**Background**

River survey teams need the surface speed of the water at places where a boat or a bridge is no help. They want a six-rotor survey drone that hovers over the river with a 24 GHz Doppler radar flow meter on a three-axis gimbal. An action camera films the river ahead. The teams work from rough banks, often in drizzle, and change batteries in the field.

**Goals**

- Carry a 2.5 kg payload, counting gimbal, radar, camera and their electronics.
- Hover for 21 minutes with that payload.
- Give at least twice the take-off weight in thrust.
- Aim the radar 90° to either side and from level to straight down, and correct 35° of roll either way.
- Change the battery without tools.
- Cut the main power with one pull, from a place below the rotors.

**Constraints**

- Volume: 60 a year.
- Size: within a 2 m circle with the propellers turning, and at most 750 mm tall.
- Take-off mass: at most 13 kg.
- Standing on its landing gear, it keeps the payload at least 70 mm off flat ground in every gimbal position, and does not tip on a 20° bank.
- It survives a 3 g landing, level or nose first, and a 5 g landing taken wholly on one side.
- The payload bears a careless sideways push of 50 N.
- It works in light rain and in air up to 40 °C.
- The camera is 72 x 34 x 50 mm in its case and weighs 135 g. It has the usual hinge: two 3 mm fingers at 6.2 mm centres and an M5 screw.
- The radar transceiver is a bought module, 110 x 104 mm.

---

**What the hover asks of the rotors**

I start with a 10 kg mass budget. The pieces add up to more, about 11.6 kg with the harness, so I size everything for 11.6 kg, or 114 N. Each rotor then holds 19 N.

Propeller size decides the endurance. With 533 mm (21 in) propellers, hover takes about 0.5 N m at 3,200 rpm: 6 x 0.5 x 335 rad/s = 1.0 kW at the shafts, about 1.2 kW from the battery. Hover power rises as diameter falls, so 381 mm propellers would need 1.4 times as much and land after 15 minutes. The larger ones still fit the 2 m circle, with about 60 mm between neighbouring tips.

The motors are bought 300 rpm/V outrunners, driving directly. Full thrust is 42 N at 4,750 rpm and 1.1 N m. At 0.032 N m/A that is 35 A, which is the motor's rating and within the controller's 40 A. Six rotors give 252 N.

**Radar under the middle, battery above it**

A gimbal ahead of the battery would allow shorter legs. To swing clear, though, its axis would stand about 290 mm forward. Its 1.85 kg (estimated) would then push the 2.55 kg pack 210 mm back, beyond the hub's rear edge at 157 mm. A pack on the roof would cover the hatch. So everything hangs in one stack: hub, battery bay on two 12 mm rails, electronics box, gimbal. The price is a hub 480 mm above the ground.

**Arms kept off the hover frequency**

The arms are 30 x 1 tube in 6061-T6. At 42 N each bends 42 x 388³ / (3 x 69,000 x 9,590) = 1.2 mm. With about 0.43 kg at the tip it rings near 45 Hz, below the rotors' 53 Hz in hover. A 1.5 mm wall looks safer but would ring at 53 Hz, exactly on the hover speed. Carbon would save some 40 g an arm, which the mass limit does not need.

The arms rise 8°. Milled sockets and motor mounts are bonded and cross-bolted to them. The speed controller lies inside the mount, on its lid.

**A hub that is deep rather than thick**

The worst hub load is the 5 g landing on one side: 11.6 x 5 x 9.81 = 569 N at the foot, 155 mm outboard of the bracket, or 88 N m. A single 3 mm plate would carry that on the bracket's 68 mm width at over 860 MPa. Two plates 38 mm apart turn it into a pair of 2.2 kN forces in their own planes. Milled webs between them, on the same M4 screws, make them work together.

The lower plate is 3 mm 6061-T6 because it takes countersunk screws. The upper is 1.5 mm. Five windows take about 270 g out of the lower plate, and a 0.6 mm sheet closes them.

**Legs that stand on a bank**

Vertical legs would see no bending, but under the brackets they stand only 287 mm apart. With the mass centre taken, on the safe side, at the hub's underside, the craft would tip at 17°. Splayed 18.5°, they put the skids 596 mm apart. It now tips at 32° sideways and 27° fore and aft.

The leg tube is the arms' stock. Just below its collar the 5 g landing gives 569 x 136 / 639 = 121 MPa, plus 6 of straight compression, of 240. The skids, 16 x 1, see 285 x 232 / 166 = 398 MPa at the T-joint, with the force at the thickest part of a foam pad. That would fold 6061, so they are 7075-T6 (455 MPa).

**A gimbal that needs little torque**

All three axes use the same drive: a bought frameless motor, 0.16 N m continuous and 0.3 peak, on a hollow shaft with a magnetic encoder. There is no gearing, so no backlash.

- Roll: if the whole 1.85 kg hung 9 mm off the axis, it would use up the 0.16 N m. The axis therefore runs within about 2 mm of the mass centre (estimated), which takes under 0.04 N m and lets the yoke hang level unpowered.
- Yaw: with the mass at a mean radius of 80 mm, 0.16 N m gives 13.5 rad/s².
- Pitch: the axis passes through the middle of the radar housing, so this is the lightest load.

A 50 N push on the gimbal's lowest corner, at full roll, acts 242 mm below the yaw drive's rear bearing. Over 13 mm between bearing centres it puts 931 N on the front one. The same push on the camera's front loads the roll drive slightly more, about 940 N with the weight that it carries. A 6801 bears 1,040 N by some makers' ratings, and less by others'. A push on the end of the pitch drive can also hold yaw against its stop, whose force then adds to the push. With a stop 16 mm from the axis that would make about 1,130 N, so the stop stands 30 mm out, on an ear of the yaw arm. At full roll the push acts 226 mm below the rear bearing and 58 mm beside the axis. The stop answers with 98 N, and the front bearing gets (50 x 226 + 98 x 18.5) / 13 = 1,010 N. The opening in the box's floor is 74 mm across to clear the posts.

Posts stop yaw at 114° and roll at 44°, so no hand can wind up the cables. Four silicone mounts of 20 N/mm put the gimbal's bounce near 31 Hz, which should halve the 53 Hz shake.

The radar's housing is milled, with a 4 mm polycarbonate face, near half a wavelength in that plastic. The camera stands on the yoke, so it stays level when the radar pitches.

**Sixty a year**

Nothing here pays for large tooling. The hub plates, tray and deck are routed; thin covers, walls and the battery case are lasered, and folded where needed. Sockets, brackets and yoke links are milled, and drives turned. The camera shoe and the satellite antenna's shell are printed in PA12. Only the skid pads are moulded. Propellers, motors, controllers, battery, bearings and radios are bought.

**Leads, rain and the one pull**

The battery socket sits under the hub, about 110 mm below the lowest blade. One pull on its plug cuts everything but the camera, which has its own cell. Hover draws 54 A, and full thrust 185 A in bursts; the plug is rated at 110 A steady and 300 A for a burst.

Each arm carries a power pair and a signal lead inside its tube. The gimbal's moving leads are loose PTFE strands through the 7 mm shaft bores, with slack at each joint. The hatch has a gasket, the floor drains, and lead holes have grommets.

**Building it and getting back in**

The board stack goes on the lower plate first, then the arms, belly sheet, standoffs, avionics, walls and upper plate. Legs follow. The battery bay is clamped up on the bench and hung below, and the box with its finished gimbal is screwed under that by four screws. Propellers come last.

In the field, two quarter-turn studs free the battery door and a strap pulls the pack out. The hatch opens the avionics.

**Check against the brief**

- Payload 2.5 kg: met; this payload is counted in the 11.6 kg.
- Endurance: 0.35 h x 1.2 kW = 420 Wh of the pack's 488. To be tested.
- Thrust: 2.2 times the weight by calculation. To be tested on a stand.
- Aim: met in travel; yaw 100° each way, roll 40° each way, pitch from 40° up to 130° down. With the radar level, the yoke's front bar stands at the upper edge of the antenna's patches, and at 90° of yaw a leg stands in the beam, so the beam near level is to be tested. If they spoil the reading, the bar must go higher and the legs out of the beam.
- Battery change and power cut: met.
- Volume: met with these processes.
- Circle and height: met; 1.72 m of 2, and 660 mm of 750 to the highest blade tip.
- Mass: met at 11.6 kg of 13, though over my own budget.
- Camera and radar module: met; the shoe takes the two 3 mm fingers at 6.2 mm and the M5 screw, and the module, drawn with 12 mm corners, lies in a 114 x 109 mm pocket.
- Ground clearance: met; about 80 mm at full roll, against 70.
- 20° bank: met; 27°.
- 5 g landing on one side: to be tested. Leg tubes and skids hold by the sums above, the skids with a margin of only 1.14. The hub plates' peak is about 140 MPa by estimate.
- 3 g landing: met at the legs when level, with 171 N on each, under a third of the 5 g case. The tray and deck that carry battery and payload are to be tested. Nose first: to be tested. Friction alone stops a skid turning about its leg. It needs up to 13.5 N m, and the loosest fit holds an estimated 15. The first lot gets a torque-wrench trial.
- 50 N push: not yet shown at the bearings, with about 940 N of 1,040 away from the stops and about 1,010 against the yaw stop, a margin of only 3%. The parts list must name a 6801 rated that high, or the bearings must stand further apart. The silicone mounts are to be tested, and so is the box's floor round its wide opening.
- Rain and 40 °C: to be tested, above all the gimbal board's drivers.

Two more points stay open. Several screws, the payload's four among them, grip only 1.2 to 1.5 mm of sheet and rely on their locking patch. A shake trial must prove that they stay tight, or their seats must be made thicker. The stop screw's hole in the drive shaft leaves 1.7 mm to the cable bore, and less under the drill's point, so its depth must be held.

design.py (build123d, millimetres) builds the pieces and their assembly, and ends with product, the parts list, where each made piece names the folder of its shop programs. Its other words: bodies: what moves as one, the first standing still; joins: how the copies of a body hold; joints: a tree, each at 0 in the pose drawn; cables: drawn only; order: each copy with the way it comes from, and how far; show: about six seconds of the product at work; in_place: wound, tied or threaded where it sits; yearly: how many are made in a year; spec: the ratings, loads, sizes and flows of such a product; turn: leaves its place by turning; drives: what moves each axis; tools: tool points with their payload; balances: it walks, flies, swims or balances. Part 1 of 3:

FILE: design.py
"""Six-rotor survey drone with a 24 GHz radar flow meter on a three-axis gimbal."""
from collections import namedtuple
from functools import cache
from math import atan, cos, degrees, pi, radians, sin, tan

from build123d import *


# ---------------------------------------------------------------- hub
ARMS = 6
HUB_Z, HUB_R, TIP_HALF = 480, 168, 23
LOWER_T, HUB_GAP, HATCH_T, BELLY_T = 3, 38, 1.2, 0.6
UPPER_T = 1.5
FLOOR_Z = HUB_Z + LOWER_T
ROOF_Z = FLOOR_Z + HUB_GAP
TOP_Z = ROOF_Z + UPPER_T
WALL_R, WALL_L, WALL_T = 153.5, 126, 1
TAB_X, TAB_L, SLOT_L, SLOT_W = 36, 16, 21, 1.6
PILLAR_R, OPENING_D, HATCH_D = 78, 132, 172
REBATE_D, REBATE_H, HATCH_GASKET_T = 146, 0.7, 1
DRAIN_R, DRAIN_D, DRAIN_ANGLES = 146, 4, (30, 150, 210, 330)
BELLY = [(122, 80), (72, 145)]
LEAD_HOLES = [(108, -35, 8), (102, 58, 14)]  # transmitter and payload leads: x, y, and a diameter that passes the plug
PLUG_AT, PLUG_SIZE, PLUG_SCREWS, PLUG_R = (-111, -56), (13, 27), 35, 3.2  # QS8 socket in a panel holder: one pull from below cuts all power
SOCKET_FRONT, SOCKET_BACK, PLUG_NOSE, PLUG_BODY = 8, 16, 12, 28
ANTENNAS = [(-128, 47), (128, -47)]
SMA_D, SMA_PITCH = 6.35, 0.706  # SMA bulkhead jack, 1/4-36
ARMING, ARMING_ROOM = (-88, -92), 14  # pressed from below the rotors
STACK_X, SPACER_H, STACK_H = 26, 4, 12
POWER_D, POWER_T, PAD_R, PAD_ANGLE, BATTERY_ANGLE = 124, 2.4, 54, 10, 210
BATTERY_WIRE, ROTOR_PLUG_R, ROTOR_PLUG_PITCH, ROTOR_PLUG_H = 4.2, 53, 7.2, 4.2  # an XT60 socket for each arm
POWER_PLUGS = {"avionics": (0, 43), "payload": (37, 21), "transmitter": (37, -21)}
SHELF_W, SHELF_L, PILOT_SIZE, PILOT_PAD_T = 64, 68, (44, 62, 13), 3
RADIO_SIZE, RADIO_Y = (50, 28, 14), 124
RIB_HALF, WINDOW_R = 6, 6  # ribs between the lower plate's windows carry the board stack and two pillars
MIDDLE_WINDOW = [(116, 14), (84, 28), (68, 28), (54, STACK_X - RIB_HALF)]  # one quarter
SIDE_WINDOW = [(RIB_HALF, STACK_X + RIB_HALF), (54, STACK_X + RIB_HALF), (72, 60), (72, 110), (36, 140), (22, 140), (22, 114), (RIB_HALF, 114)]
BELLY_DRAIN_PITCH = (76, 156)  # a drain under each window
POWER_Z = FLOOR_Z + SPACER_H
SHELF_Z = POWER_Z + POWER_T + STACK_H
PILOT_Z = SHELF_Z + HATCH_T + PILOT_PAD_T
MAST_D, FOOT_D, FOOT_H, MAST_GRIP = 5, 14, 16, 8
PUCK_Z, PUCK_D, PUCK_H, PUCK_WALL, PUCK_BOSS, PUCK_LEAD_X = 590, 66, 20, 2, 10, -11
MAST_Z = TOP_Z + HATCH_T + FOOT_H - MAST_GRIP
HATCH_LEAD = (PUCK_LEAD_X, 52)  # the puck's lead enters behind the flight controller
PUCK_LEAD_RISE, PUCK_LOOP = 13, (-29, 98)  # its run over the hatch, and the far corner of a loop that lets the hatch lift

# ---------------------------------------------------------------- arms and rotors
DIHEDRAL, ARM_REACH = 8, 440
TUBE_D, TUBE_BORE, LEG_WALL = 30, 30.1, 1
ARM_WALL = 1
ROOT_L, ROOT_W, SOCKET_D, SOCKET_L, ROOT_BORE_END, ROOT_PASSAGE = 26, 42, 36, 52, -22, 25
PARTING_D, PARTING_W = 33.5, 3
ROOT_SCREW_Y, ROOT_TOP_X, ROOT_BOTTOM_X, ROOT_BOLT_X = 16.5, (-9, -22), (-5, -18), -13
MOUNT_BACK, MOUNT_FRONT, MOUNT_W, MOUNT_H = -48, 32, 42, 20
SLEEVE_END, SLEEVE_D, SLEEVE_FLATS, SLEEVE_SEAT, SLEEVE_BOLTS = -88, 35, 34, -52, (-81, -59)
WAIST_X, WAIST_D, WAIST_L = -77, 33, 14
BAY_L, BAY_W, BAY_R, BAY_ROOF, LID_T = 74, 38, 14, 3, 1
BAY_X = (MOUNT_BACK + MOUNT_FRONT) / 2
LID_PITCH, PHASE_X, PHASE_D, LID_DRAIN_X, LID_DRAIN_D = (72, 34), -26.5, 8, -42, 2.5
PASSAGE_W, PASSAGE_H, PASSAGE_L = 21, 12, 10  # passes the controller's XT60 plug, which goes down the arm before the sleeve's bolts go in
ESC_SIZE, BULLET_D, BULLET_L, BULLET_PITCH = (50, 26, 9), 4.5, 12, 5
ARM_L = ARM_REACH + SLEEVE_SEAT - ROOT_BORE_END
MOTOR_PCD, MOTOR_FOOT_D, BELL_D, BELL_Z, MOTOR_H = 25, 40, 70, 5, 25
ADAPTER_D, ADAPTER_H, PROP_PILOT, PROP_SCREWS = 22, 16, 4, 12
PROP_D, PROP_PITCH, PROP_HUB_H, PROP_CAP_T = 533, 178, 7, 2
BLADE = [(9, 14, 5), (25, 20, 4.8), (45, 33, 4.3), (70, 44, 3.9), (100, 47, 3.4), (135, 43, 2.9), (170, 37, 2.4), (205, 30, 2), (240, 21, 1.5), (PROP_D / 2, 9, 1)]  # radius, chord, thickness
BLADE_ANGLES = [-40, -75, -125, -175, 25, 45]

# ---------------------------------------------------------------- landing gear
SKID_X, SKID_D, SKID_WALL, SKID_L, SPLAY = 298, 16, 1, 500, 18.5
PAD_D, PAD_L, PAD_DEPTH, PAD_BORE = 36, 58, 40, 14.5
SKID_Z = PAD_D / 2
LEG_TOP = (HUB_Z - SKID_Z) / cos(radians(SPLAY))
TEE_D, TEE_RING_D, TEE_R, TEE_W, TEE_SHOULDER, TEE_RING_Z, TEE_H, TEE_SEAT = 36, 34, 12.5, 36, 17, 40, 48, 18
EAR_X, EAR_W, PINCH_X, PINCH_Z, SLIT_W = 28, 12, 24, 31, 1.2
TEE_BORE = TUBE_D + 0.05  # a close fit on the drawn leg tube, for the pinch screw to close at 3 N m
BRACKET_H, BRACKET_FLANGE, BRACKET_W, BOSS_W, FLANGE_W, BRACKET_SEAT = 25, 11, 38, 45, 68, 7
BRACKET_SCREW_X, BRACKET_SCREW_Y, LEG_BOLT_Z = (-11, 7), 28, 7
WEB_L, WEB_T, WEB_WINDOW = 26, 8, (30, 10)  # webs between the hub's plates pass a leg's moment into both as shear
COLLAR_D, COLLAR_L = 33, 50
LEG_L = LEG_TOP - BRACKET_SEAT - TEE_SEAT

# ---------------------------------------------------------------- rails, battery and electronics box
RAIL_X, RAIL_Z, RAIL_D, RAIL_WALL, RAIL_L = 77.5, 376, 12, 1.5, 230  # payload rails: 12 tubes at 155 centres, of aluminium to bear the clamps
RAIL_CHAMFER = 0.3  # inside and outside, at both ends
CLAMP_H, CLAMP_T, CLAMP_SCREW, CLAMP_TAIL = 16, 10, 10, 15
HANGER_Y, CARRIER_Y, HANGER_D = 45, 62, 8
HANGER_X, CARRIER_X = RAIL_X + CLAMP_SCREW, RAIL_X - CLAMP_SCREW
PLATE_T = 1.2
VENT_L, VENT_W = 80, 20
FILM_T, FILM_W, FILM_LIP = 0.25, 89, 1.5
TRAY_Z = RAIL_Z + CLAMP_H / 2
BAY_Z = TRAY_Z + PLATE_T
PACK_Z = BAY_Z + FILM_T
HANGER_L = HUB_Z - BELLY_T - TRAY_Z
CASE_HALF, CASE_FOOT, CASE_H, CASE_FRONT, CASE_BACK, CASE_T, HOOD = 62, 72.5, 70, -120, 120, 0.8, 6
DOOR_T, DOOR_HALF, DOOR_GAP, SILL_SIZE, SILL_SCREW_X, LATCH_X = 1.5, 59.5, 0.5, (116, 8, 12), 53, 21
DOOR_TAB_X, DOOR_TAB, DOOR_SLOT = 36, (14, 4), (15, 2.4)  # two tabs hang the door in slots of the roof
LATCH_D, LATCH_L, RECEPTACLE_D = 4, 7, 8  # quarter-turn fasteners
NOTCH_Y, NOTCH_Z, NOTCH_W = -111, 14, 16  # open to the front, so that the pack's leads slide out with it
PACK_SIZE, PACK_FRONT = (91, 200, 64), -102  # the bay leaves 3 above it for tolerance and swelling
STRAP_Z, STRAP_W, STRAP_T, STRAP_LOOP = 22, 20, 0.8, (36, 14)
LINER_T, ROOF_PAD_T, SQUEEZE, DOOR_PAD, DOOR_PAD_Z, DOOR_PAD_NOTCH = 10, 2, 1, (88, 44, 20), 23, (44, 21)
DECK_Z = RAIL_Z - CLAMP_H / 2 - PLATE_T
WING_X, WING_W, TRANSMITTER_X = 113, 20, 106
BOX_HALF, BOX_Z, BOX_T, BOX_FLANGE, BOX_OPENING = 75, 308, 1.2, 16, 74
BOX_SCREW_X, BOX_SCREW_Y = 52, 85  # the box and gimbal come off the deck by four screws of their own
BOX_H = DECK_Z - BOX_Z
PORT_X, PORT_H, PORT_SIZE, PORT_SCREWS = -10, 37, (11.4, 19.6), 25  # D-sub DE-9 cut-out
BOX_SWITCH, BOX_GROMMETS, GROMMET_D, PAYLOAD_HOLE = (27, 37), ((60, 48), (LEAD_HOLES[1][1], 44)), 8, LEAD_HOLES[1][2]
CONTROL_X, CONTROL_SIZE, CONTROL_HOLES, CONTROL_H, BOARD_T = -48, (48, 116), (32, 108), 6, 1.6
CONTROL_PLUG_X, CONTROL_PLUG_Y = -16, (-40, -23, -6, 20, 40)
CONTROL_SIDE_PLUGS = {"logger": (15, 40), "service": (15, -40), "switch": (0, -48)}
LOGGER_SIZE, LOGGER_Z = (20, 64, 26), 333
LOGGER_X = BOX_HALF - BOX_T - LOGGER_SIZE[0] / 2

# ---------------------------------------------------------------- gimbal
# Roll and yaw run through the centres of the masses that they turn; that of roll lies just under its axis, so the yoke hangs level
BALANCE_X, YAW_Y, ROLL_RISE = 18, 13, 15
PITCH_Z, PITCH_DOWN = 183, 40
ROLL_Z = PITCH_Z + ROLL_RISE
DAMPER_D, DAMPER_H, DAMPER_PITCH = 15, 15, (60, 92)
ISOLATOR_W, ISOLATOR_L, ISOLATOR_T, ISOLATOR_STEP, YAW_Z = 76, 110, 2, 32, 314
ISOLATOR_RISE = BOX_Z + BOX_T + DAMPER_H - (YAW_Z - ISOLATOR_T)
DRIVE_D, DRIVE_L, CAP_H, DRIVE_PCD, CAP_PCD, OUTPUT_PCD = 46, 38, 5, 38, 42, 20
BEARING_BORE, BEARING_D, BEARING_W, BEARING_Z, BEARING_SPAN, WAVE_H = 12, 21, 5, -4.5, 13, 1  # 6801-2RS, sealed on both sides
NOSE_D, NOSE_L, LIP_BORE, LIP_T, LIP_D = 25, 6, 15, 1, 18.5  # the nose is the pilot in the link, and a labyrinth with the shaft
STATOR_D, STATOR_Z, STATOR_L, ROTOR_D, ROTOR_Z, ROTOR_L = 38, 16, 15, 23, 15.5, 16
SHAFT_NECK, SHAFT_FLANGE, SHAFT_FLANGE_D, SPIGOT_H, SHAFT_BORE, SHOULDER_D = 7, 6, 28, 2, 7, 14.5
NUT_THREAD, NUT_PITCH, NUT_FLATS, NUT_H, SHAFT_END, LEAD_Z, LEAD_D, BUSH_BORE = 10, 0.75, 14, 4, 38, 33.5, 6, 5.5
MAGNET_D, MAGNET_H, SENSOR_R = 16, 4, 10.5  # 92 mT along the radius and 46 across it at the sensor
ENCODER_D, ENCODER_BORE, ENCODER_T, ENCODER_SEAT, ENCODER_PLUG_X, CAP_BORE = 34, 10, 1, 3.5, -11, 9
STOP_Z, STOP_D, IDLER_FLOAT = 10, 8, 0.5
ROLL_STOP_R, ROLL_POST_H = 43, 10  # posts on the back bar meet the neck at 44 degrees of roll
YAW_STOP_R, YAW_STOP_ANGLE, YAW_POST_H = 30, 51, 8  # a post on the yaw arm's ear meets two under the isolator at 114 degrees of yaw
YAW_EAR = [(-21.4, 15), (-35, 7), (-35, -7)]
DOWEL_D, DOWEL_L, DOWEL_IN = 3, 10, 6.5
DOWEL_SLOT = (5, DOWEL_D + 0.04)  # the neck's second dowel only clocks the yaw arm
OUTPUT = SHAFT_NECK + SHAFT_FLANGE
SEAT_END = BEARING_Z + BEARING_SPAN + BEARING_W
NUT_Z = ROTOR_Z + ROTOR_L
LINK_T, CHEEK_T, CRADLE_H, CRADLE_D, CRADLE_T, CRADLE_PCD = 6, 4, 8, 42, 3, 35
CRADLE_SPIGOT, CRADLE_BORE, PILOT_DEPTH = 1.5, 8, 3
RADAR_W, RADAR_H, RADAR_D, FACE_T, FACE_SEAT, GASKET_T, GASKET_GAP = 124, 115, 50, 4, 1.7, 3, 2
PITCH_X = RADAR_W / 2 + CRADLE_H + OUTPUT
YOKE_HALF = PITCH_X - CHEEK_T
BACK_Y, BACK_H, BAR_SCREWS, FRONT_Y, FRONT_Z, FRONT_H = 74, 28, 12, -58, 50, 20
ROLL_Y = BACK_Y + LINK_T + OUTPUT
CHEEK = [(FRONT_Y, 60), (12, 60), (BACK_Y + LINK_T, ROLL_RISE + 16), (BACK_Y + LINK_T, ROLL_RISE - 16), (33, -50), (-45, -50), (FRONT_Y, -12)]
CHEEK_WINDOWS = [[(-45, 52), (10, 52), (46, 36), (32, 29), (-45, 29)], [(30, 20), (54, 30), (61, 26), (61, -7), (35, -35), (24, -27), (30, -10)]]
CHEEK_LEAD_Y = 68.5
NECK_W, NECK_SLOT, NECK_SLOT_Z, NECK_HEAD, NECK_HEAD_H, NECK_SCREW_X, NECK_DOWEL_X, YAW_ARM_NOSE = 54, 12, (26, 91), 12, 14, 19, 11, 18
YAW_ARM_Z = YAW_Z - OUTPUT - LINK_T
NECK_H, YAW_REACH = YAW_ARM_Z - ROLL_Z, ROLL_Y - YAW_Y
IDLER_D, IDLER_L, IDLER_FLANGE_D, IDLER_FLANGE, IDLER_LEAD_Z = 25, 34, 45, 5, 22
RADAR_R, RADAR_SIDE, RADAR_WALL, RADAR_FLOOR, RADAR_POCKET_R, LEDGE_R, LEDGE_H = 4, 5, 3, 2.5, 15, 36, 8
RADAR_BOARD_R, FACE_SPACER_D = 12, 5
LUG_OUT, LUG_H, LUG_T, LUG_R, LUG_BLEND = 8, 7.5, 10, 3, 10.5  # lugs at the lower corners
RADAR_DEPTH = RADAR_D - FACE_T - GASKET_GAP
FACE_SCREWS, RADAR_BOARD, RADAR_BOARD_HOLES, RADAR_PILLAR = (114, 105), (110, 104), (98, 92), 20
RADAR_PLUGS = {"line": (-42, 0), "front end": (0, 12)}
CAMERA_X, CAMERA_Y, HINGE_Z, CAMERA_SIZE, CAMERA_RISE = 31, -115, 235, (72, 34, 50), 10
FINGER_T, FINGER_PITCH, FINGER_R = 3, 6.2, 7.5  # action camera finger hinge
SHOE_FLANGE, SHOE_T, SHOE_RIB, SHOE_HEEL, SHOE_SCREWS = 36, 6, 12, 3, 28  # the shoe reaches forward from the front bar, so the camera rolls and yaws clear of box and legs
VIDEO_PLUG = (22, 24)
RATING_X, RATING_SCREWS, RATING_SIZE = -11, 66, (80, 14, 1)

UP, DOWN = (0, 0, 1), (0, 0, -1)
QUARTERS = ((1, 1), (-1, 1), (-1, -1), (1, -1))
ON_FLOOR = (Align.CENTER, Align.CENTER, Align.MIN)
PITCHES = {2: 0.4, 2.5: 0.45, 3: 0.5, 4: 0.7, 5: 0.8}
CLEARANCE = {2: 2.4, 2.5: 2.9, 3: 3.4, 4: 4.5, 5: 5.5}
SINK_D = 6.8  # for ISO 10642 M3

# ================================================================ holes and sketches
Drill = namedtuple("Drill", "at way d depth thread sink reamed", defaults=(0, 0, False))


def clear(size, places, thickness, sink=0):
    """Clearance holes down through a plate that lies on z = 0."""
    return [Drill((x, y, thickness), DOWN, CLEARANCE[size], thickness, sink=sink) for x, y in places]


def plain(d, places, thickness):
    return [Drill((x, y, thickness), DOWN, d, thickness) for x, y in places]


def tapped(size, at, way, thread, through=False):
    """A blind thread is drilled four pitches deeper than it is tapped."""
    return Drill(tuple(at), tuple(way), size, thread if through else thread + 4 * PITCHES[size], thread)


def dowel_seat(at, way):
    return Drill(tuple(at), way, DOWEL_D - 0.02, DOWEL_IN + 1.5, reamed=True)


def dowel_holes(places, thickness):
    return [Drill((x, y, thickness), DOWN, DOWEL_D + 0.02, thickness, reamed=True) for x, y in places]


def drill(holes):
    for hole in holes:
        hanging = dict(align=(Align.CENTER, Align.CENTER, Align.MAX), mode=Mode.SUBTRACT)
        with Locations(Plane(hole.at, z_dir=-Vector(hole.way))):
            if hole.thread:
                Cylinder(hole.d / 2, hole.thread, **hanging)
            if hole.depth > hole.thread:
                Cylinder((hole.d - PITCHES[hole.d] if hole.thread else hole.d) / 2, hole.depth, **hanging)
            if hole.sink:
                Cone(hole.d / 2, hole.sink / 2, (hole.sink - hole.d) / 2, **hanging)


def spun(x, y, angle):
    a = radians(angle)
    return (x * cos(a) - y * sin(a), x * sin(a) + y * cos(a))


def round_of(count, radius, start=0):
    return [spun(radius, 0, start + 360 * k / count) for k in range(count)]


def four_on(circle, x=0, y=0):
    return [(x + u, y + v) for u, v in round_of(4, circle / 2, 45)]


def corners(width, length, x=0, y=0):
    return [(x + i * width / 2, y + j * length / 2) for i, j in ((1, 1), (-1, 1), (-1, -1), (1, -1))]


def at_each_arm(places, start=0):
    return [spun(x, y, start + 360 * k / ARMS) for k in range(ARMS) for x, y in places]


def outline(points, radius=0, plane=Plane.XY):
    with BuildSketch(plane) as sketch:
        with BuildLine():
            Polyline(*points, close=True)
        make_face()
        if radius:
            fillet(sketch.vertices(), radius)
    return sketch.sketch


def panel(width, length, radius, x=0, y=0, plane=Plane.XY):
    return outline(corners(width, length, x, y), radius, plane)


def lathe(profile):
    """Revolves (diameter, z) points about z."""
    revolve(outline([(d / 2, z) for d, z in profile], plane=Plane.XZ), Axis.Z)


def folded(points, thickness, plane):
    """The section of bent sheet along its middle line; inside radius one thickness."""
    with BuildSketch(plane) as sketch:
        with BuildLine():
            FilletPolyline(*points, radius=1.5 * thickness)
        trace(line_width=thickness)
    return sketch.sketch


def plate(sketch, thickness, holes=(), windows=()):
    with BuildPart() as part:
        extrude(sketch, thickness, dir=UP)
        for window in windows:
            extrude(window, thickness, dir=UP, mode=Mode.SUBTRACT)
        drill(holes)
    return part.part


def disc(d, x=0, y=0):
    with BuildSketch() as sketch:
        with Locations((x, y)):
            Circle(d / 2)
    return sketch.sketch


def slot(length, width, x=0, y=0, angle=0, plane=Plane.XY):
    with BuildSketch(plane) as sketch:
        with Locations((x, y)):
            SlotOverall(length, width, rotation=angle)
    return sketch.sketch


def tube(outside, bore, length, holes=()):
    with BuildPart() as part:
        Cylinder(outside / 2, length, align=ON_FLOOR)
        Cylinder(bore / 2, length, align=ON_FLOOR, mode=Mode.SUBTRACT)
        drill(holes)
    return part.part


def ring_along_x(bore, start, length):
    """The room of a groove round a socket."""
    return Plane.YZ.offset(start) * tube(bore + 4, bore, length)


def turned(profile, holes=()):
    with BuildPart() as part:
        lathe(profile)
        drill(holes)
    return part.part


def tilted(x, z, angle):
    """A point of the x-z plane, seen from a frame that is raised by the angle."""
    return spun(x, z, -angle)


# ================================================================ hub
HUB_OUTLINE = at_each_arm([(HUB_R, -TIP_HALF), (HUB_R, TIP_HALF)])
TAB_SLOTS = [(*spun(WALL_R, side * TAB_X, 30 + 60 * k), 120 + 60 * k) for k in range(ARMS) for side in (1, -1)]
ROOT_TOP = at_each_arm([(HUB_R + x, side * ROOT_SCREW_Y) for x in ROOT_TOP_X for side in (1, -1)])
ROOT_BOTTOM = at_each_arm([(HUB_R + x, side * ROOT_SCREW_Y) for x in ROOT_BOTTOM_X for side in (1, -1)])
PILLARS = round_of(ARMS, PILLAR_R, 30)
STACK = corners(2 * STACK_X, 2 * STACK_X)
LEG_TOP_X = SKID_X - LEG_TOP * sin(radians(SPLAY))
BRACKET_SCREWS = [(side * (LEG_TOP_X + x), side * y) for side in (1, -1) for x in BRACKET_SCREW_X for y in (BRACKET_SCREW_Y, -BRACKET_SCREW_Y)]
HANGERS = corners(2 * HANGER_X, 2 * HANGER_Y)
PLUG_SCREW_PLACES = [(PLUG_AT[0], PLUG_AT[1] + k * PLUG_SCREWS / 2) for k in (1, -1)]
LOWER_HOLES = (
    [Drill((x, y, 0), UP, CLEARANCE[3], LOWER_T, sink=SINK_D) for x, y in ROOT_BOTTOM + STACK]
    + clear(3, PILLARS + PLUG_SCREW_PLACES, LOWER_T) + clear(4, BRACKET_SCREWS + HANGERS, LOWER_T) + plain(6.5, ANTENNAS, LOWER_T) + plain(7.2, [ARMING], LOWER_T)
    + plain(DRAIN_D, [spun(DRAIN_R, 0, angle) for angle in DRAIN_ANGLES], LOWER_T))
UPPER_HOLES = clear(3, ROOT_TOP + PILLARS, UPPER_T) + clear(4, BRACKET_SCREWS, UPPER_T)
REBATE = [Drill((0, 0, UPPER_T), DOWN, REBATE_D, REBATE_H)]
HATCH_HOLES = clear(3, PILLARS, HATCH_T) + clear(4, [(0, 0)], HATCH_T) + plain(LEAD_D, [HATCH_LEAD], HATCH_T)
SHELF_HOLES = clear(3, STACK, HATCH_T)


def tab_slots():
    return [slot(SLOT_L, SLOT_W, x, y, angle) for x, y, angle in TAB_SLOTS]


def lead_holes():
    return [disc(d, x, y) for x, y, d in LEAD_HOLES] + [panel(*PLUG_SIZE, PLUG_R, *PLUG_AT)]


def floor_windows():
    """They leave the plate whole from the hangers to the legs and arms; the belly plate closes them."""
    middle = [(i * x, j * y) for i, j in QUARTERS for x, y in MIDDLE_WINDOW[::i * j]]
    sides = [[(i * x, j * y) for x, y in SIDE_WINDOW[::i * j]] for i, j in QUARTERS]
    return [outline(points, WINDOW_R) for points in (middle, *sides)]


def make_lower_plate():
    return plate(outline(HUB_OUTLINE, 4), LOWER_T, LOWER_HOLES, tab_slots() + lead_holes() + floor_windows())


def make_upper_plate():
    return plate(outline(HUB_OUTLINE, 4), UPPER_T, UPPER_HOLES + REBATE, [disc(OPENING_D)])


def make_hatch():
    return plate(disc(HATCH_D), HATCH_T, HATCH_HOLES)


def make_hatch_gasket():
    """Closed-cell EPDM, squeezed by 30 per cent in the rebate."""
    return tube(REBATE_D - 1, OPENING_D + 1, HATCH_GASKET_T)


def make_hub_wall():
    with BuildPart() as part:
        with BuildSketch() as sketch:
            Rectangle(WALL_L, HUB_GAP, align=(Align.CENTER, Align.MIN))
            with Locations((TAB_X, 0), (-TAB_X, 0)):
                Rectangle(TAB_L, LOWER_T, align=(Align.CENTER, Align.MAX))
            fillet([v for v in sketch.vertices() if abs(v.X) < WALL_L / 2 - 1 and abs(v.Y) < 1], 1.2)
        extrude(amount=WALL_T)
    return part.part


def make_belly_plate():
    points = [(i * x, j * y) for i, j in QUARTERS for x, y in BELLY[::i * j]]
    access = plain(8, [(x, y) for x, y in ROOT_BOTTOM if abs(y) < BELLY[1][1]], BELLY_T) + plain(ARMING_ROOM, [ARMING], BELLY_T)
    drains = plain(DRAIN_D, [(0, 0), *corners(*BELLY_DRAIN_PITCH)], BELLY_T)
    return plate(outline(points, 10), BELLY_T, clear(3, PILLARS + PLUG_SCREW_PLACES, BELLY_T) + clear(4, HANGERS, BELLY_T) + plain(4, STACK, BELLY_T) + access + drains, lead_holes())


def make_pilot_shelf():
    return plate(panel(SHELF_W, SHELF_L, 6), HATCH_T, SHELF_HOLES)


def make_pilot_pad():
    return plate(panel(PILOT_SIZE[0] - 4, PILOT_SIZE[1] - 4, 3), PILOT_PAD_T)


BATTERY_PADS = [spun(PAD_R, 0, BATTERY_ANGLE + side * PAD_ANGLE) for side in (1, -1)]


def make_power_board():
    return plate(disc(POWER_D), POWER_T, plain(3.2, STACK, POWER_T) + plain(BATTERY_WIRE, BATTERY_PADS, POWER_T))


FOOT_OUTSIDE = [(FOOT_D, 0), (FOOT_D, 3), (9, 5.5), (9, FOOT_H - 0.5), (8, FOOT_H)]
FOOT_BORE = MAST_D + 0.05


def make_mast_foot():
    return turned([(4, 0), *FOOT_OUTSIDE, (FOOT_BORE, FOOT_H), (FOOT_BORE, FOOT_H - MAST_GRIP), (4, FOOT_H - MAST_GRIP)])


def make_mast():
    return turned([(0, 0), (MAST_D, 0), (MAST_D, PUCK_Z - MAST_Z), (0, PUCK_Z - MAST_Z)])


def make_puck_base():
    inside = PUCK_D - 2 * PUCK_WALL - 0.4
    with BuildPart() as part:
        lathe([(0, 0), (MAST_D + 0.2, 0), (MAST_D + 0.2, -PUCK_BOSS), (9, -PUCK_BOSS), (14, 0), (PUCK_D - 2, 0), (PUCK_D, 1), (PUCK_D, PUCK_WALL),
               (inside, PUCK_WALL), (inside, 5), (inside - 3, 5), (inside - 3, PUCK_WALL), (0, PUCK_WALL)])
        drill(plain(4, [(PUCK_LEAD_X, 0)], PUCK_WALL))
    return part.part


def make_puck_cap():
    height = PUCK_H - PUCK_WALL
    with BuildPart() as part:
        for wall, mode in ((0, Mode.ADD), (PUCK_WALL, Mode.SUBTRACT)):
            r, top = PUCK_D / 2 - wall, height - wall
            with BuildSketch(Plane.XZ) as section:
                with BuildLine():
                    Polyline((0, top), (0, 0), (r, 0), (r, top - 3))
                    TangentArc((0, top), (r, top - 3), tangent=(1, 0))
                make_face()
                fillet(section.vertices().group_by(Axis.X)[-1].sort_by(Axis.Y)[-1], 4.5 - wall)
            revolve(axis=Axis.Z, mode=mode)
    return part.part


# ================================================================ arm
def root_thread(x, y, side):
    u, w = tilted(x, side * HUB_GAP / 2, DIHEDRAL)
    du, dw = tilted(0, -side, DIHEDRAL)
    return tapped(3, (u, y, w), (du, 0, dw), 8)


ROOT_TOP_THREADS = [root_thread(x, y, 1) for x in ROOT_TOP_X for y in (ROOT_SCREW_Y, -ROOT_SCREW_Y)]
ROOT_BOTTOM_THREADS = [root_thread(x, y, -1) for x in ROOT_BOTTOM_X for y in (ROOT_SCREW_Y, -ROOT_SCREW_Y)]
ROOT_BOLT = [Drill((ROOT_BOLT_X, ROOT_W / 2, 0), (0, -1, 0), CLEARANCE[3], 8, sink=SINK_D), tapped(3, (ROOT_BOLT_X, -ROOT_W / 2, 0), (0, 1, 0), 8, True)]


def bore_along_x(d, start, end):
    """A bore with a lead-in at its mouth."""
    return Drill((start, 0, 0), (1 if end > start else -1, 0, 0), d, abs(end - start), sink=d + 1)


def make_arm_root():
    half, drop = HUB_GAP / 2 / cos(radians(DIHEDRAL)), ROOT_L * tan(radians(DIHEDRAL))
    with BuildPart() as part:
        extrude(outline([(0, -half), (0, half), (-ROOT_L, half + drop), (-ROOT_L, drop - half)], plane=Plane.XZ), ROOT_W / 2, both=True)
        with BuildSketch(Plane.YZ):
            Circle(SOCKET_D / 2)
        extrude(amount=SOCKET_L)
        add(ring_along_x(PARTING_D, 0, PARTING_W), mode=Mode.SUBTRACT)
        drill([bore_along_x(TUBE_BORE, SOCKET_L, ROOT_BORE_END), Drill((-ROOT_L, 0, 0), (1, 0, 0), ROOT_PASSAGE, ROOT_L)])
        drill(ROOT_TOP_THREADS + ROOT_BOTTOM_THREADS + ROOT_BOLT)
    return part.part


def across(z, way, d, width):
    return Drill(tuple(Vector(0, 0, z) - Vector(way) * width / 2), way, d, width)


ARM_HOLES = [across(ROOT_BOLT_X - ROOT_BORE_END, (0, 1, 0), CLEARANCE[3], TUBE_D)] + [
    across(ARM_REACH + x - ROOT_BORE_END, (1, 0, 0), CLEARANCE[3], TUBE_D) for x in SLEEVE_BOLTS]


def make_arm_tube():
    return tube(TUBE_D, TUBE_D - 2 * ARM_WALL, ARM_L, ARM_HOLES)


MOUNT_UNDER, MOUNT_TOP = LID_T - MOUNT_H / 2, MOUNT_H / 2
LID_SCREWS = corners(*LID_PITCH, BAY_X)
MOUNT_HOLES = ([Drill((x, y, MOUNT_TOP), DOWN, CLEARANCE[3], BAY_ROOF) for x, y in four_on(MOTOR_PCD)]
               + [Drill((PHASE_X, 0, MOUNT_TOP), DOWN, PHASE_D, BAY_ROOF)]
               + [Drill((x, 0, SLEEVE_FLATS / 2), DOWN, CLEARANCE[3], SLEEVE_FLATS) for x in SLEEVE_BOLTS])
MOUNT_THREADS = [tapped(2.5, (x, y, MOUNT_UNDER), UP, 6.5) for x, y in LID_SCREWS]


def mount_plan(z=0):
    return panel(MOUNT_FRONT - MOUNT_BACK, MOUNT_W, 0, BAY_X, plane=Plane.XY.offset(z))


def mount_passage():
    return slot(PASSAGE_W, PASSAGE_H, plane=Plane.YZ.offset(SLEEVE_SEAT))


def make_motor_mount():
    with BuildPart() as part:
        extrude(mount_plan(MOUNT_UNDER), MOUNT_TOP - MOUNT_UNDER)
        with BuildSketch(Plane.YZ.offset(SLEEVE_END)):
            Circle(SLEEVE_D / 2)
            Rectangle(SLEEVE_D + 2, SLEEVE_FLATS, mode=Mode.INTERSECT)
        extrude(amount=MOUNT_BACK - SLEEVE_END)
        add(ring_along_x(WAIST_D, WAIST_X, WAIST_L), mode=Mode.SUBTRACT)
        extrude(panel(BAY_L, BAY_W, BAY_R, BAY_X, plane=Plane.XY.offset(MOUNT_UNDER)), MOUNT_TOP - BAY_ROOF - MOUNT_UNDER, dir=UP, mode=Mode.SUBTRACT)
        drill([bore_along_x(TUBE_BORE, SLEEVE_END, SLEEVE_SEAT)])
        extrude(mount_passage(), PASSAGE_L, dir=(1, 0, 0), mode=Mode.SUBTRACT)
        drill(MOUNT_HOLES + MOUNT_THREADS)
    return part.part


def make_mount_lid():
    return plate(panel(MOUNT_FRONT - MOUNT_BACK - 1, MOUNT_W, 1, BAY_X + 0.5), LID_T, clear(2.5, LID_SCREWS, LID_T) + plain(LID_DRAIN_D, [(LID_DRAIN_X, 0)], LID_T))


PROP_HOLES = [(0, PROP_SCREWS / 2), (0, -PROP_SCREWS / 2)]
PILOT_D, PILOT_H = PROP_PILOT - 0.03, 4
ADAPTER_OUTSIDE = [(ADAPTER_D, 0), (ADAPTER_D, ADAPTER_H - 0.5), (ADAPTER_D - 1, ADAPTER_H), (PILOT_D, ADAPTER_H), (PILOT_D, ADAPTER_H + PILOT_H - 0.4), (PILOT_D - 0.8, ADAPTER_H + PILOT_H)]
ADAPTER_HOLES = clear(3, PROP_HOLES, ADAPTER_H)
ADAPTER_SOCKET = 6


def make_prop_adapter():
    return turned([(0, ADAPTER_SOCKET), (PROP_PILOT, ADAPTER_SOCKET), (PROP_PILOT, 0), *ADAPTER_OUTSIDE, (0, ADAPTER_H + PILOT_H)], ADAPTER_HOLES)


def make_prop_cap():
    return plate(disc(ADAPTER_D), PROP_CAP_T, clear(3, PROP_HOLES, PROP_CAP_T))


# ================================================================ landing gear
def bracket_thread(x, y):
    u, w = tilted(x, 0, SPLAY)
    du, dw = tilted(0, -1, SPLAY)
    return tapped(4, (u, y, BRACKET_H + w), (du, 0, dw), (BRACKET_FLANGE + w) / cos(radians(SPLAY)) + 1, True)


BRACKET_THREADS = [bracket_thread(x, y) for x in BRACKET_SCREW_X for y in (BRACKET_SCREW_Y, -BRACKET_SCREW_Y)]
BRACKET_BOLT = [Drill((0, -BOSS_W / 2, LEG_BOLT_Z), (0, 1, 0), CLEARANCE[4], 8), tapped(4, (0, BOSS_W / 2, LEG_BOLT_Z), (0, -1, 0), 8, True)]


def make_leg_bracket():
    with BuildPart() as part:
        extrude(panel(BRACKET_W, BOSS_W, 14), BRACKET_H - BRACKET_FLANGE, dir=UP)
        extrude(panel(BRACKET_W, FLANGE_W, 6, plane=Plane.XY.offset(BRACKET_H - BRACKET_FLANGE)), 2 * BRACKET_FLANGE, dir=UP)
        split(bisect_by=Plane((0, 0, BRACKET_H), z_dir=(sin(radians(SPLAY)), 0, cos(radians(SPLAY)))), keep=Keep.BOTTOM)
        drill([Drill((0, 0, 0), UP, COLLAR_D, BRACKET_H - BRACKET_SEAT, sink=COLLAR_D + 1), Drill((0, 0, 0), UP, ROOT_PASSAGE, 2 * BRACKET_H)])
        drill(BRACKET_THREADS + BRACKET_BOLT)
    return part.part


WEB_X = sum(BRACKET_SCREW_X) / 2
WEB_HOLES = [Drill((x - WEB_X, HUB_GAP / 2, WEB_T / 2), (0, -1, 0), CLEARANCE[4], HUB_GAP) for x in BRACKET_SCREW_X]


def make_leg_web():
    return plate(panel(WEB_L, HUB_GAP, 0), WEB_T, WEB_HOLES, [slot(*WEB_WINDOW, angle=90)])


COLLAR_FIT = COLLAR_D - 0.05
COLLAR_OUTSIDE = [(COLLAR_FIT, 0), (COLLAR_FIT, COLLAR_L - 0.5), (COLLAR_FIT - 1, COLLAR_L)]
BOLT_FROM_TOP = BRACKET_H - BRACKET_SEAT - LEG_BOLT_Z
COLLAR_HOLES = [across(COLLAR_L - BOLT_FROM_TOP, (0, 1, 0), CLEARANCE[4], COLLAR_D)]
LEG_HOLES = [across(LEG_L - BOLT_FROM_TOP, (0, 1, 0), CLEARANCE[4], TUBE_D)]
SKID_HOLES = [across(SKID_L / 2, (1, 0, 0), CLEARANCE[3], SKID_D)]


def make_leg_collar():
    return turned([(TUBE_BORE, 0), *COLLAR_OUTSIDE, (TUBE_BORE + 0.6, COLLAR_L), (TUBE_BORE, COLLAR_L - 0.3)], COLLAR_HOLES)


def make_leg_tube():
    return tube(TUBE_D, TUBE_D - 2 * LEG_WALL, LEG_L, LEG_HOLES)


def make_skid():
    return tube(SKID_D, SKID_D - 2 * SKID_WALL, SKID_L, SKID_HOLES)


TEE_HOLES = [Drill((TEE_R, 0, 0), (-1, 0, 0), CLEARANCE[3], 6), tapped(3, (-TEE_R, 0, 0), (1, 0, 0), 6, True),
             Drill((PINCH_X, -EAR_W / 2, PINCH_Z), (0, 1, 0), CLEARANCE[4], EAR_W / 2), tapped(4, (PINCH_X, EAR_W / 2, PINCH_Z), (0, -1, 0), EAR_W / 2, True)]
SKID_BORE = SKID_D + 0.05


def tee_side():
    """The joint seen along the skid, with the room of its socket and ear."""
    with BuildSketch(Plane.XZ) as sketch:
        with BuildLine():
            Polyline((TEE_R, 0), (TEE_R, 5), (EAR_X, TEE_SHOULDER + 2), (EAR_X, TEE_H), (-TEE_D / 2, TEE_H), (-TEE_D / 2, TEE_SHOULDER - 3), (-TEE_R, 5), (-TEE_R, 0))
            ThreePointArc((-TEE_R, 0), (0, -TEE_R), (TEE_R, 0))
        make_face()
        fillet([v for v in sketch.vertices() if abs(v.Y - 5) < 0.1], 8.5)
    return sketch.sketch


def tee_socket():
    with BuildSketch() as sketch:
        Circle(TEE_D / 2)
        Rectangle(EAR_X, EAR_W, align=(Align.MIN, Align.CENTER))
        fillet([v for v in sketch.vertices() if abs(abs(v.Y) - EAR_W / 2) < 0.1 and v.X < EAR_X - 1], 6.2)
    return sketch.sketch


def make_tee():
    with BuildPart() as part:
        with Locations((0, 0, -TEE_R)):
            Box(2 * EAR_X, TEE_W, TEE_R + TEE_SHOULDER, align=ON_FLOOR)
        extrude(tee_socket(), TEE_RING_Z)
        extrude(disc(TEE_RING_D), TEE_H)
        extrude(tee_side(), TEE_W, both=True, mode=Mode.INTERSECT)
        drill([Drill((0, 0, TEE_H), DOWN, TEE_BORE, TEE_H - TEE_SEAT, sink=TEE_BORE + 1), Drill((0, TEE_W / 2, 0), (0, -1, 0), SKID_BORE, TEE_W, sink=SKID_BORE + 1)])
        with Locations((TUBE_D / 2 - 1, 0, 0)):
            Box(EAR_X, SLIT_W, TEE_H, align=(Align.MIN, Align.CENTER, Align.MIN), mode=Mode.SUBTRACT)
        drill(TEE_HOLES)
    return part.part


def make_skid_pad():
    r, draft = PAD_D / 2, 0.6
    with BuildPart() as part:
        with BuildSketch(Plane.XZ) as section:
            with BuildLine():
                Polyline((0, PAD_L), (0, PAD_DEPTH), (PAD_BORE / 2, PAD_DEPTH), (PAD_BORE / 2, 0), (r - draft, 0), (r, PAD_L - r))
                ThreePointArc((r, PAD_L - r), (r * cos(pi / 4), PAD_L - r + r * sin(pi / 4)), (0, PAD_L))
            make_face()
            fillet(section.vertices().group_by(Axis.Y)[0].sort_by(Axis.X)[-1], 7)
        revolve(axis=Axis.Z)
    return part.part


# ================================================================ rails, battery and electronics box
CARRIERS = corners(2 * CARRIER_X, 2 * CARRIER_Y)
CLAMP_HOLES = [Drill((-CLAMP_SCREW, 0, CLAMP_H / 2), DOWN, CLEARANCE[4], CLAMP_H)]
HANGER_THREAD = 11


def make_rail():
    with BuildPart() as part:
        add(tube(RAIL_D, RAIL_D - 2 * RAIL_WALL, RAIL_L))
        chamfer(part.edges().filter_by(GeomType.CIRCLE), RAIL_CHAMFER)
    return part.part


def clamp_side():
    with BuildSketch(Plane.XZ) as sketch:
        Circle(CLAMP_H / 2)
        Rectangle(CLAMP_TAIL, CLAMP_H, align=(Align.MAX, Align.CENTER))
    return sketch.sketch


def make_rail_clamp():
    with BuildPart() as part:
        extrude(clamp_side(), CLAMP_T / 2, both=True)
        drill([Drill((0, CLAMP_T / 2, 0), (0, -1, 0), RAIL_D, CLAMP_T, sink=RAIL_D + 0.6), *CLAMP_HOLES])
        Box(CLAMP_TAIL, CLAMP_T, SLIT_W, align=(Align.MAX, Align.CENTER, Align.CENTER), mode=Mode.SUBTRACT)
    return part.part


def make_hanger():
    return turned([(0, 0), (HANGER_D, 0), (HANGER_D, HANGER_L), (0, HANGER_L)],
                  [tapped(4, (0, 0, 0), UP, HANGER_THREAD), tapped(4, (0, 0, HANGER_L), DOWN, HANGER_THREAD)])


CASE_L, CASE_Y, HOOD_Y = CASE_BACK - CASE_FRONT, (CASE_BACK + CASE_FRONT) / 2, CASE_FRONT - HOOD
SILL_L, SILL_W, SILL_H = SILL_SIZE
SILL_SCREWS = [(x, CASE_FRONT + SILL_W / 2) for x in (SILL_SCREW_X, -SILL_SCREW_X)]
TRAY_HOLES = clear(4, CARRIERS, PLATE_T) + clear(3, SILL_SCREWS, PLATE_T)
SILL_HOLES = ([tapped(3, (x, 0, SILL_H), DOWN, SILL_H, True) for x, _ in SILL_SCREWS]
              + [Drill((x, SILL_W / 2, SILL_H / 2), (0, -1, 0), RECEPTACLE_D, SILL_W + 2, reamed=True) for x in (LATCH_X, -LATCH_X)])


def tray_vents(lip=0):
    return [slot(VENT_L - 2 * lip, VENT_W - 2 * lip, x, y, 90) for x in (-28, 0, 28) for y in (-45, 45)]


def make_tray():
    return plate(panel(2 * CASE_FOOT, CASE_L, 4, 0, CASE_Y), PLATE_T, TRAY_HOLES, tray_vents())

def make_tray_film():
    """Self-adhesive polyester that keeps the pack's pouch off the metal and off the vents' edges."""
    stop = PACK_FRONT + PACK_SIZE[1]
    return plate(panel(FILM_W, stop - CASE_FRONT, 3, 0, (stop + CASE_FRONT) / 2), FILM_T, windows=tray_vents(FILM_LIP))


def make_sill():
    with BuildPart() as part:
        Box(*SILL_SIZE, align=ON_FLOOR)
        drill(SILL_HOLES)
    return part.part


def door_slots(z=0):
    return [panel(*DOOR_SLOT, 0, x, CASE_FRONT - 0.5, Plane.XY.offset(z)) for x in (DOOR_TAB_X, -DOOR_TAB_X)]


def lead_notch(width, x):
    """Seen through the left wall; it runs out beyond the hood."""
    run = NOTCH_Y - HOOD_Y + 1
    return slot(run + width, width, NOTCH_Y - run / 2, NOTCH_Z, plane=Plane.YZ.offset(x))


def make_battery_case():
    t = CASE_T
    side, roof = CASE_HALF - t / 2, CASE_H - t / 2
    hat = [(-CASE_FOOT, t / 2), (-side, t / 2), (-side, roof), (side, roof), (side, t / 2), (CASE_FOOT, t / 2)]
    back = [(CASE_BACK - 3 * t, roof), (CASE_BACK - t / 2, roof), (CASE_BACK - t / 2, 0.5)]
    with BuildPart() as part:
        extrude(folded(hat, t, Plane.XZ.offset(-HOOD_Y)), CASE_BACK - HOOD_Y - 2 * t, dir=(0, 1, 0))
        extrude(folded(back, t, Plane.YZ), CASE_HALF - 2 * t, both=True)
        extrude(lead_notch(NOTCH_W, -CASE_HALF), t, dir=(1, 0, 0), mode=Mode.SUBTRACT)
        for window in door_slots(CASE_H):
            extrude(window, t, dir=DOWN, mode=Mode.SUBTRACT)
        drill(clear(4, CARRIERS, t))
    return part.part


DOOR_DROP, DOOR_TOP = PLATE_T + SILL_H, CASE_H - CASE_T - DOOR_GAP


def make_battery_door():
    inner, outer, tip = DOOR_TAB_X - DOOR_TAB[0] / 2, DOOR_TAB_X + DOOR_TAB[0] / 2, DOOR_TOP + DOOR_TAB[1]
    half = [(DOOR_HALF, -DOOR_DROP), (DOOR_HALF, DOOR_TOP), (outer, DOOR_TOP), (outer, tip), (inner, tip), (inner, DOOR_TOP)]
    return plate(outline(half + [(-x, y) for x, y in reversed(half)], 1), DOOR_T, clear(LATCH_D, [(x, SILL_H / 2 - DOOR_DROP) for x in (LATCH_X, -LATCH_X)], DOOR_T))


def make_pack_liner():
    outer, inner = CASE_HALF - 2.5, PACK_SIZE[0] / 2 - SQUEEZE / 2
    front, stop, back = PACK_FRONT + 5, PACK_FRONT + PACK_SIZE[1], CASE_BACK - 2.5
    half = [(inner, stop), (inner, front + 12), (inner + 5, front), (outer, front), (outer, back)]
    return plate(outline(half + [(-x, y) for x, y in reversed(half)], 1), LINER_T)


def make_roof_pad():
    """A bumper that the pack passes without touching; its nose is pointed."""
    return plate(outline([(0, -85), (35, -45), (35, 80), (-35, 80), (-35, -45)], 5), ROOF_PAD_T)


def make_door_pad():
    """Firm foam that bears on the pack round the loop of its strap."""
    (w, h, t), (notch_w, notch_h) = DOOR_PAD, DOOR_PAD_NOTCH
    half = [(notch_w / 2, notch_h), (notch_w / 2, 0), (w / 2, 0), (w / 2, h)]
    return plate(outline(half + [(-x, y) for x, y in reversed(half)], 3), t)


WING_Y = BOX_HALF + WING_W / 2
TRANSMITTER_SCREWS = [(TRANSMITTER_X, -WING_Y + k * 4.5) for k in (1, -1)]
BOX_SCREWS = corners(2 * BOX_SCREW_X, 2 * BOX_SCREW_Y)
CLINCH_D, POST_D = 5.4, 4.2
DECK_HOLES = plain(CLINCH_D, CARRIERS + BOX_SCREWS, PLATE_T) + clear(3, TRANSMITTER_SCREWS, PLATE_T)


def make_deck():
    quarter = [(BOX_HALF, BOX_HALF), (WING_X, BOX_HALF), (WING_X, BOX_HALF + WING_W)]
    points = [(i * x, j * y) for i, j in QUARTERS for x, y in quarter[::i * j]]
    return plate(outline(points, 4), PLATE_T, DECK_HOLES)


DAMPERS = corners(*DAMPER_PITCH, BALANCE_X, YAW_Y)
CONTROL_POSTS = corners(*CONTROL_HOLES, CONTROL_X)
BOX_FRONT_HOLES = [(PORT_X, PORT_H + k * PORT_SCREWS / 2, 3.2) for k in (1, -1)] + [(*BOX_SWITCH, 7.2), (*BOX_GROMMETS[0], GROMMET_D)]


def make_box():
    # The corner seams are closed with sealant after coating
    t = BOX_T
    wall, top, lip = BOX_HALF - t / 2, BOX_H - t / 2, BOX_HALF + BOX_FLANGE
    sides = [(-wall, BOX_H), (-wall, t / 2), (wall, t / 2), (wall, BOX_H)]
    ends = [(-lip, top), (-wall, top), (-wall, t / 2), (wall, t / 2), (wall, top), (lip, top)]
    with BuildPart() as part:
        extrude(folded(sides, t, Plane.XZ), BOX_HALF - 2 * t, both=True)
        extrude(folded(ends, t, Plane.YZ), BOX_HALF - 2 * t, both=True)
        extrude(panel(*PORT_SIZE, 1.5, PORT_X, PORT_H, Plane.XZ.offset(BOX_HALF)), t, dir=(0, 1, 0), mode=Mode.SUBTRACT)
        drill([Drill((x, -BOX_HALF, z), (0, 1, 0), d, t) for x, z, d in BOX_FRONT_HOLES])
        drill([Drill((BOX_HALF, *BOX_GROMMETS[1]), (-1, 0, 0), PAYLOAD_HOLE, t)] + [Drill((x, y, BOX_H), DOWN, CLEARANCE[4], t) for x, y in BOX_SCREWS])
        drill(plain(BOX_OPENING, [(BALANCE_X, YAW_Y)], t) + clear(4, DAMPERS, t) + plain(POST_D, CONTROL_POSTS, t))
    return part.part


def make_gimbal_board():
    return plate(panel(*CONTROL_SIZE, 3), BOARD_T, plain(3.2, corners(*CONTROL_HOLES), BOARD_T))


# ================================================================ gimbal drive, the same on all three axes
# z = 0 is the face that is screwed to the link; the shaft's flange lies below it
GLUE = 0.05
NOSE_FIT, SEAT_D = NOSE_D - 0.03, BEARING_D + 0.02
NOSE = [(NOSE_FIT - 1, -NOSE_L), (NOSE_FIT, 0.5 - NOSE_L), (NOSE_FIT, 0)]
HOUSING_OUTSIDE = [*NOSE, (DRIVE_D - 1, 0), (DRIVE_D, 0.5), (DRIVE_D, DRIVE_L)]
STATOR_SEAT = [(STATOR_D + GLUE + 0.6, DRIVE_L), (STATOR_D + GLUE, DRIVE_L - 0.3), (STATOR_D + GLUE, STATOR_Z), (STATOR_D - 2, STATOR_Z), (STATOR_D - 2, SEAT_END)]
BEARING_SEAT = [(SEAT_D + 0.6, SEAT_END), (SEAT_D, SEAT_END - 0.3), (SEAT_D, BEARING_Z), (LIP_D, BEARING_Z), (LIP_D, LIP_T - NOSE_L), (LIP_BORE, LIP_T - NOSE_L), (LIP_BORE, -NOSE_L)]
HOUSING_HOLES = ([tapped(3, (x, y, 0), UP, 9) for x, y in four_on(DRIVE_PCD)] + [tapped(2, (x, y, DRIVE_L), DOWN, 6) for x, y in four_on(CAP_PCD)]
                 + [Drill((DRIVE_D / 2, 0, LEAD_Z), (-1, 0, 0), LEAD_D, 5)])


def make_drive_housing():
    return turned(HOUSING_OUTSIDE + STATOR_SEAT + BEARING_SEAT, HOUSING_HOLES)


CAP_SPIGOT = 1.5
CAP_OUTSIDE = [(STATOR_D - 0.6, -CAP_SPIGOT), (STATOR_D, 0.3 - CAP_SPIGOT), (STATOR_D, 0), (DRIVE_D, 0), (DRIVE_D, CAP_H - 0.3), (DRIVE_D - 0.6, CAP_H)]
CAP_INSIDE = [(STATOR_D - 2, -CAP_SPIGOT), (STATOR_D - 2, ENCODER_SEAT - ENCODER_T - 0.4), (ENCODER_D + 0.1, ENCODER_SEAT - ENCODER_T + 0.2), (ENCODER_D + 0.1, ENCODER_SEAT),
              (CAP_BORE, ENCODER_SEAT)]
CAP_HOLES = [Drill((x, y, CAP_H), DOWN, 2.2, CAP_H) for x, y in four_on(CAP_PCD)]


def make_drive_cap():
    return turned(CAP_OUTSIDE + [(CAP_BORE, CAP_H)] + CAP_INSIDE[::-1], CAP_HOLES)


JOURNAL_D, SPIGOT_D = BEARING_BORE + 0.008, BEARING_BORE - 0.03  # k5 for the bearings
RELIEF_D, RELIEF_W = NUT_THREAD - 1.2, 1.5
FLANGE_SIDE = [(SPIGOT_D - 0.8, -OUTPUT - SPIGOT_H), (SPIGOT_D, 0.4 - OUTPUT - SPIGOT_H), (SPIGOT_D, -OUTPUT), (SHAFT_FLANGE_D, -OUTPUT)]
SHAFT_BASE = [(SHAFT_FLANGE_D, -OUTPUT), (SHAFT_FLANGE_D, -SHAFT_NECK), (SHOULDER_D, -SHAFT_NECK), (SHOULDER_D, BEARING_Z), (JOURNAL_D, BEARING_Z)]
THREAD_Z = NUT_Z - 1
SHAFT_STEM = [(JOURNAL_D, SEAT_END + 0.5), (SPIGOT_D, SEAT_END + 1), (SPIGOT_D, THREAD_Z - 0.4), (SPIGOT_D - 0.8, THREAD_Z), (NUT_THREAD, THREAD_Z), (NUT_THREAD, SHAFT_END - 0.5), (NUT_THREAD - 1, SHAFT_END)]
PIN_STEM = [(JOURNAL_D, BEARING_Z + BEARING_W + 1), (JOURNAL_D - 1, BEARING_Z + BEARING_W + 1.5)]
BORE_MOUTH = SHAFT_BORE + 0.8
FLANGE_THREADS = [tapped(3, (x, y, -OUTPUT), UP, SHAFT_FLANGE, True) for x, y in four_on(OUTPUT_PCD)]

# On the pitch axis a screw in the flange meets a post on the link at 160 degrees from mid-travel: no hand can wind up the cables
STOP_THREAD = tapped(3, (SHAFT_FLANGE_D / 2, 0, -STOP_Z), (-1, 0, 0), 6.8)


def hollow_shaft(stem, holes):
    start, end = FLANGE_SIDE[0][1], stem[-1][1]
    return turned([(BORE_MOUTH, start), *FLANGE_SIDE, *SHAFT_BASE[1:], *stem, (BORE_MOUTH, end), (SHAFT_BORE, end - 0.4), (SHAFT_BORE, start + 0.4)], holes)


def make_drive_shaft():
    relief = [(RELIEF_D, THREAD_Z), (RELIEF_D, THREAD_Z + RELIEF_W), (NUT_THREAD, THREAD_Z + RELIEF_W)]
    return hollow_shaft(SHAFT_STEM[:4] + relief + SHAFT_STEM[5:], [*FLANGE_THREADS, STOP_THREAD])


def make_idler_pin():
    return hollow_shaft(PIN_STEM, FLANGE_THREADS)


# The front outer ring and its spacer are bonded against the lip. A wave washer pushes the rear one back with 35 N, and takes up the rings' 0.24 of tolerance
OUTER_SPACER = (BEARING_D - 0.03, LIP_D, BEARING_SPAN - BEARING_W - WAVE_H)
INNER_SPACER = (SHOULDER_D, BEARING_BORE + 0.1, BEARING_SPAN - BEARING_W)
ROTOR_SPACER = (*INNER_SPACER[:2], ROTOR_Z - SEAT_END)


def make_bearing_spacer():
    return tube(*OUTER_SPACER)


def make_inner_spacer():
    return tube(*INNER_SPACER)


def make_rotor_spacer():
    return tube(*ROTOR_SPACER)


def make_encoder_board():
    return tube(ENCODER_D, ENCODER_BORE, ENCODER_T)


IDLER_OUTSIDE = [(IDLER_FLANGE_D, 0), (IDLER_FLANGE_D, IDLER_FLANGE - 0.5), (IDLER_FLANGE_D - 1, IDLER_FLANGE), (IDLER_D, IDLER_FLANGE), (IDLER_D, IDLER_L - 2), (IDLER_D - 4, IDLER_L)]
IDLER_SEAT = BEARING_Z + BEARING_W + IDLER_FLOAT  # the outer ring slides, and takes up the tolerance of the yoke's width
IDLER_INSIDE = [(SEAT_D + 0.6, -NOSE_L), (SEAT_D, 0.3 - NOSE_L), (SEAT_D, IDLER_SEAT), (LIP_D, IDLER_SEAT), (LIP_D, IDLER_L - 3)]
IDLER_HOLES = [tapped(3, (x, y, 0), UP, IDLER_FLANGE, True) for x, y in four_on(DRIVE_PCD)] + [Drill((IDLER_D / 2, 0, IDLER_LEAD_Z), (-1, 0, 0), LEAD_D, 5)]


def make_idler_housing():
    return turned(NOSE + IDLER_OUTSIDE + [(0, IDLER_L), (0, IDLER_L - 3)] + IDLER_INSIDE[::-1], IDLER_HOLES)


# ================================================================ gimbal links
def drive_seat(thickness, bore=NOSE_D, sink=0):
    return clear(3, four_on(DRIVE_PCD), thickness) + [Drill((0, 0, thickness), DOWN, bore, thickness, sink=sink)]


def flange_seat(x, thickness):
    return clear(3, four_on(OUTPUT_PCD, x), thickness) + [Drill((x, 0, thickness), DOWN, BEARING_BORE, thickness, sink=BEARING_BORE + 0.8)]


YAW_POSTS, YAW_STOP = [spun(YAW_STOP_R, 0, side * YAW_STOP_ANGLE) for side in (1, -1)], (-YAW_STOP_R, 0)
ISOLATOR_SEAT = drive_seat(ISOLATOR_T, NOSE_D + 0.2) + clear(3, YAW_POSTS, ISOLATOR_T)


def make_isolator():
    t, wing = ISOLATOR_T, ISOLATOR_RISE + ISOLATOR_T / 2
    half = [(ISOLATOR_STEP, t / 2), (ISOLATOR_STEP, wing), (ISOLATOR_L / 2, wing)]
    with BuildPart() as part:
        extrude(folded([(-y, z) for y, z in reversed(half)] + half, t, Plane.YZ), ISOLATOR_W / 2, both=True)
        drill(ISOLATOR_SEAT + [Drill((x, y, ISOLATOR_RISE + t), DOWN, CLEARANCE[4], t) for x, y in corners(*DAMPER_PITCH)])
    return part.part


NECK_SCREWS, NECK_DOWELS = ([(side * x, YAW_REACH - NECK_HEAD / 2) for side in (-1, 1)] for x in (NECK_SCREW_X, NECK_DOWEL_X))
YAW_ARM_HOLES = flange_seat(0, LINK_T) + clear(4, NECK_SCREWS, LINK_T) + dowel_holes(NECK_DOWELS[:1], LINK_T) + [tapped(3, (*YAW_STOP, LINK_T), DOWN, LINK_T, True)]
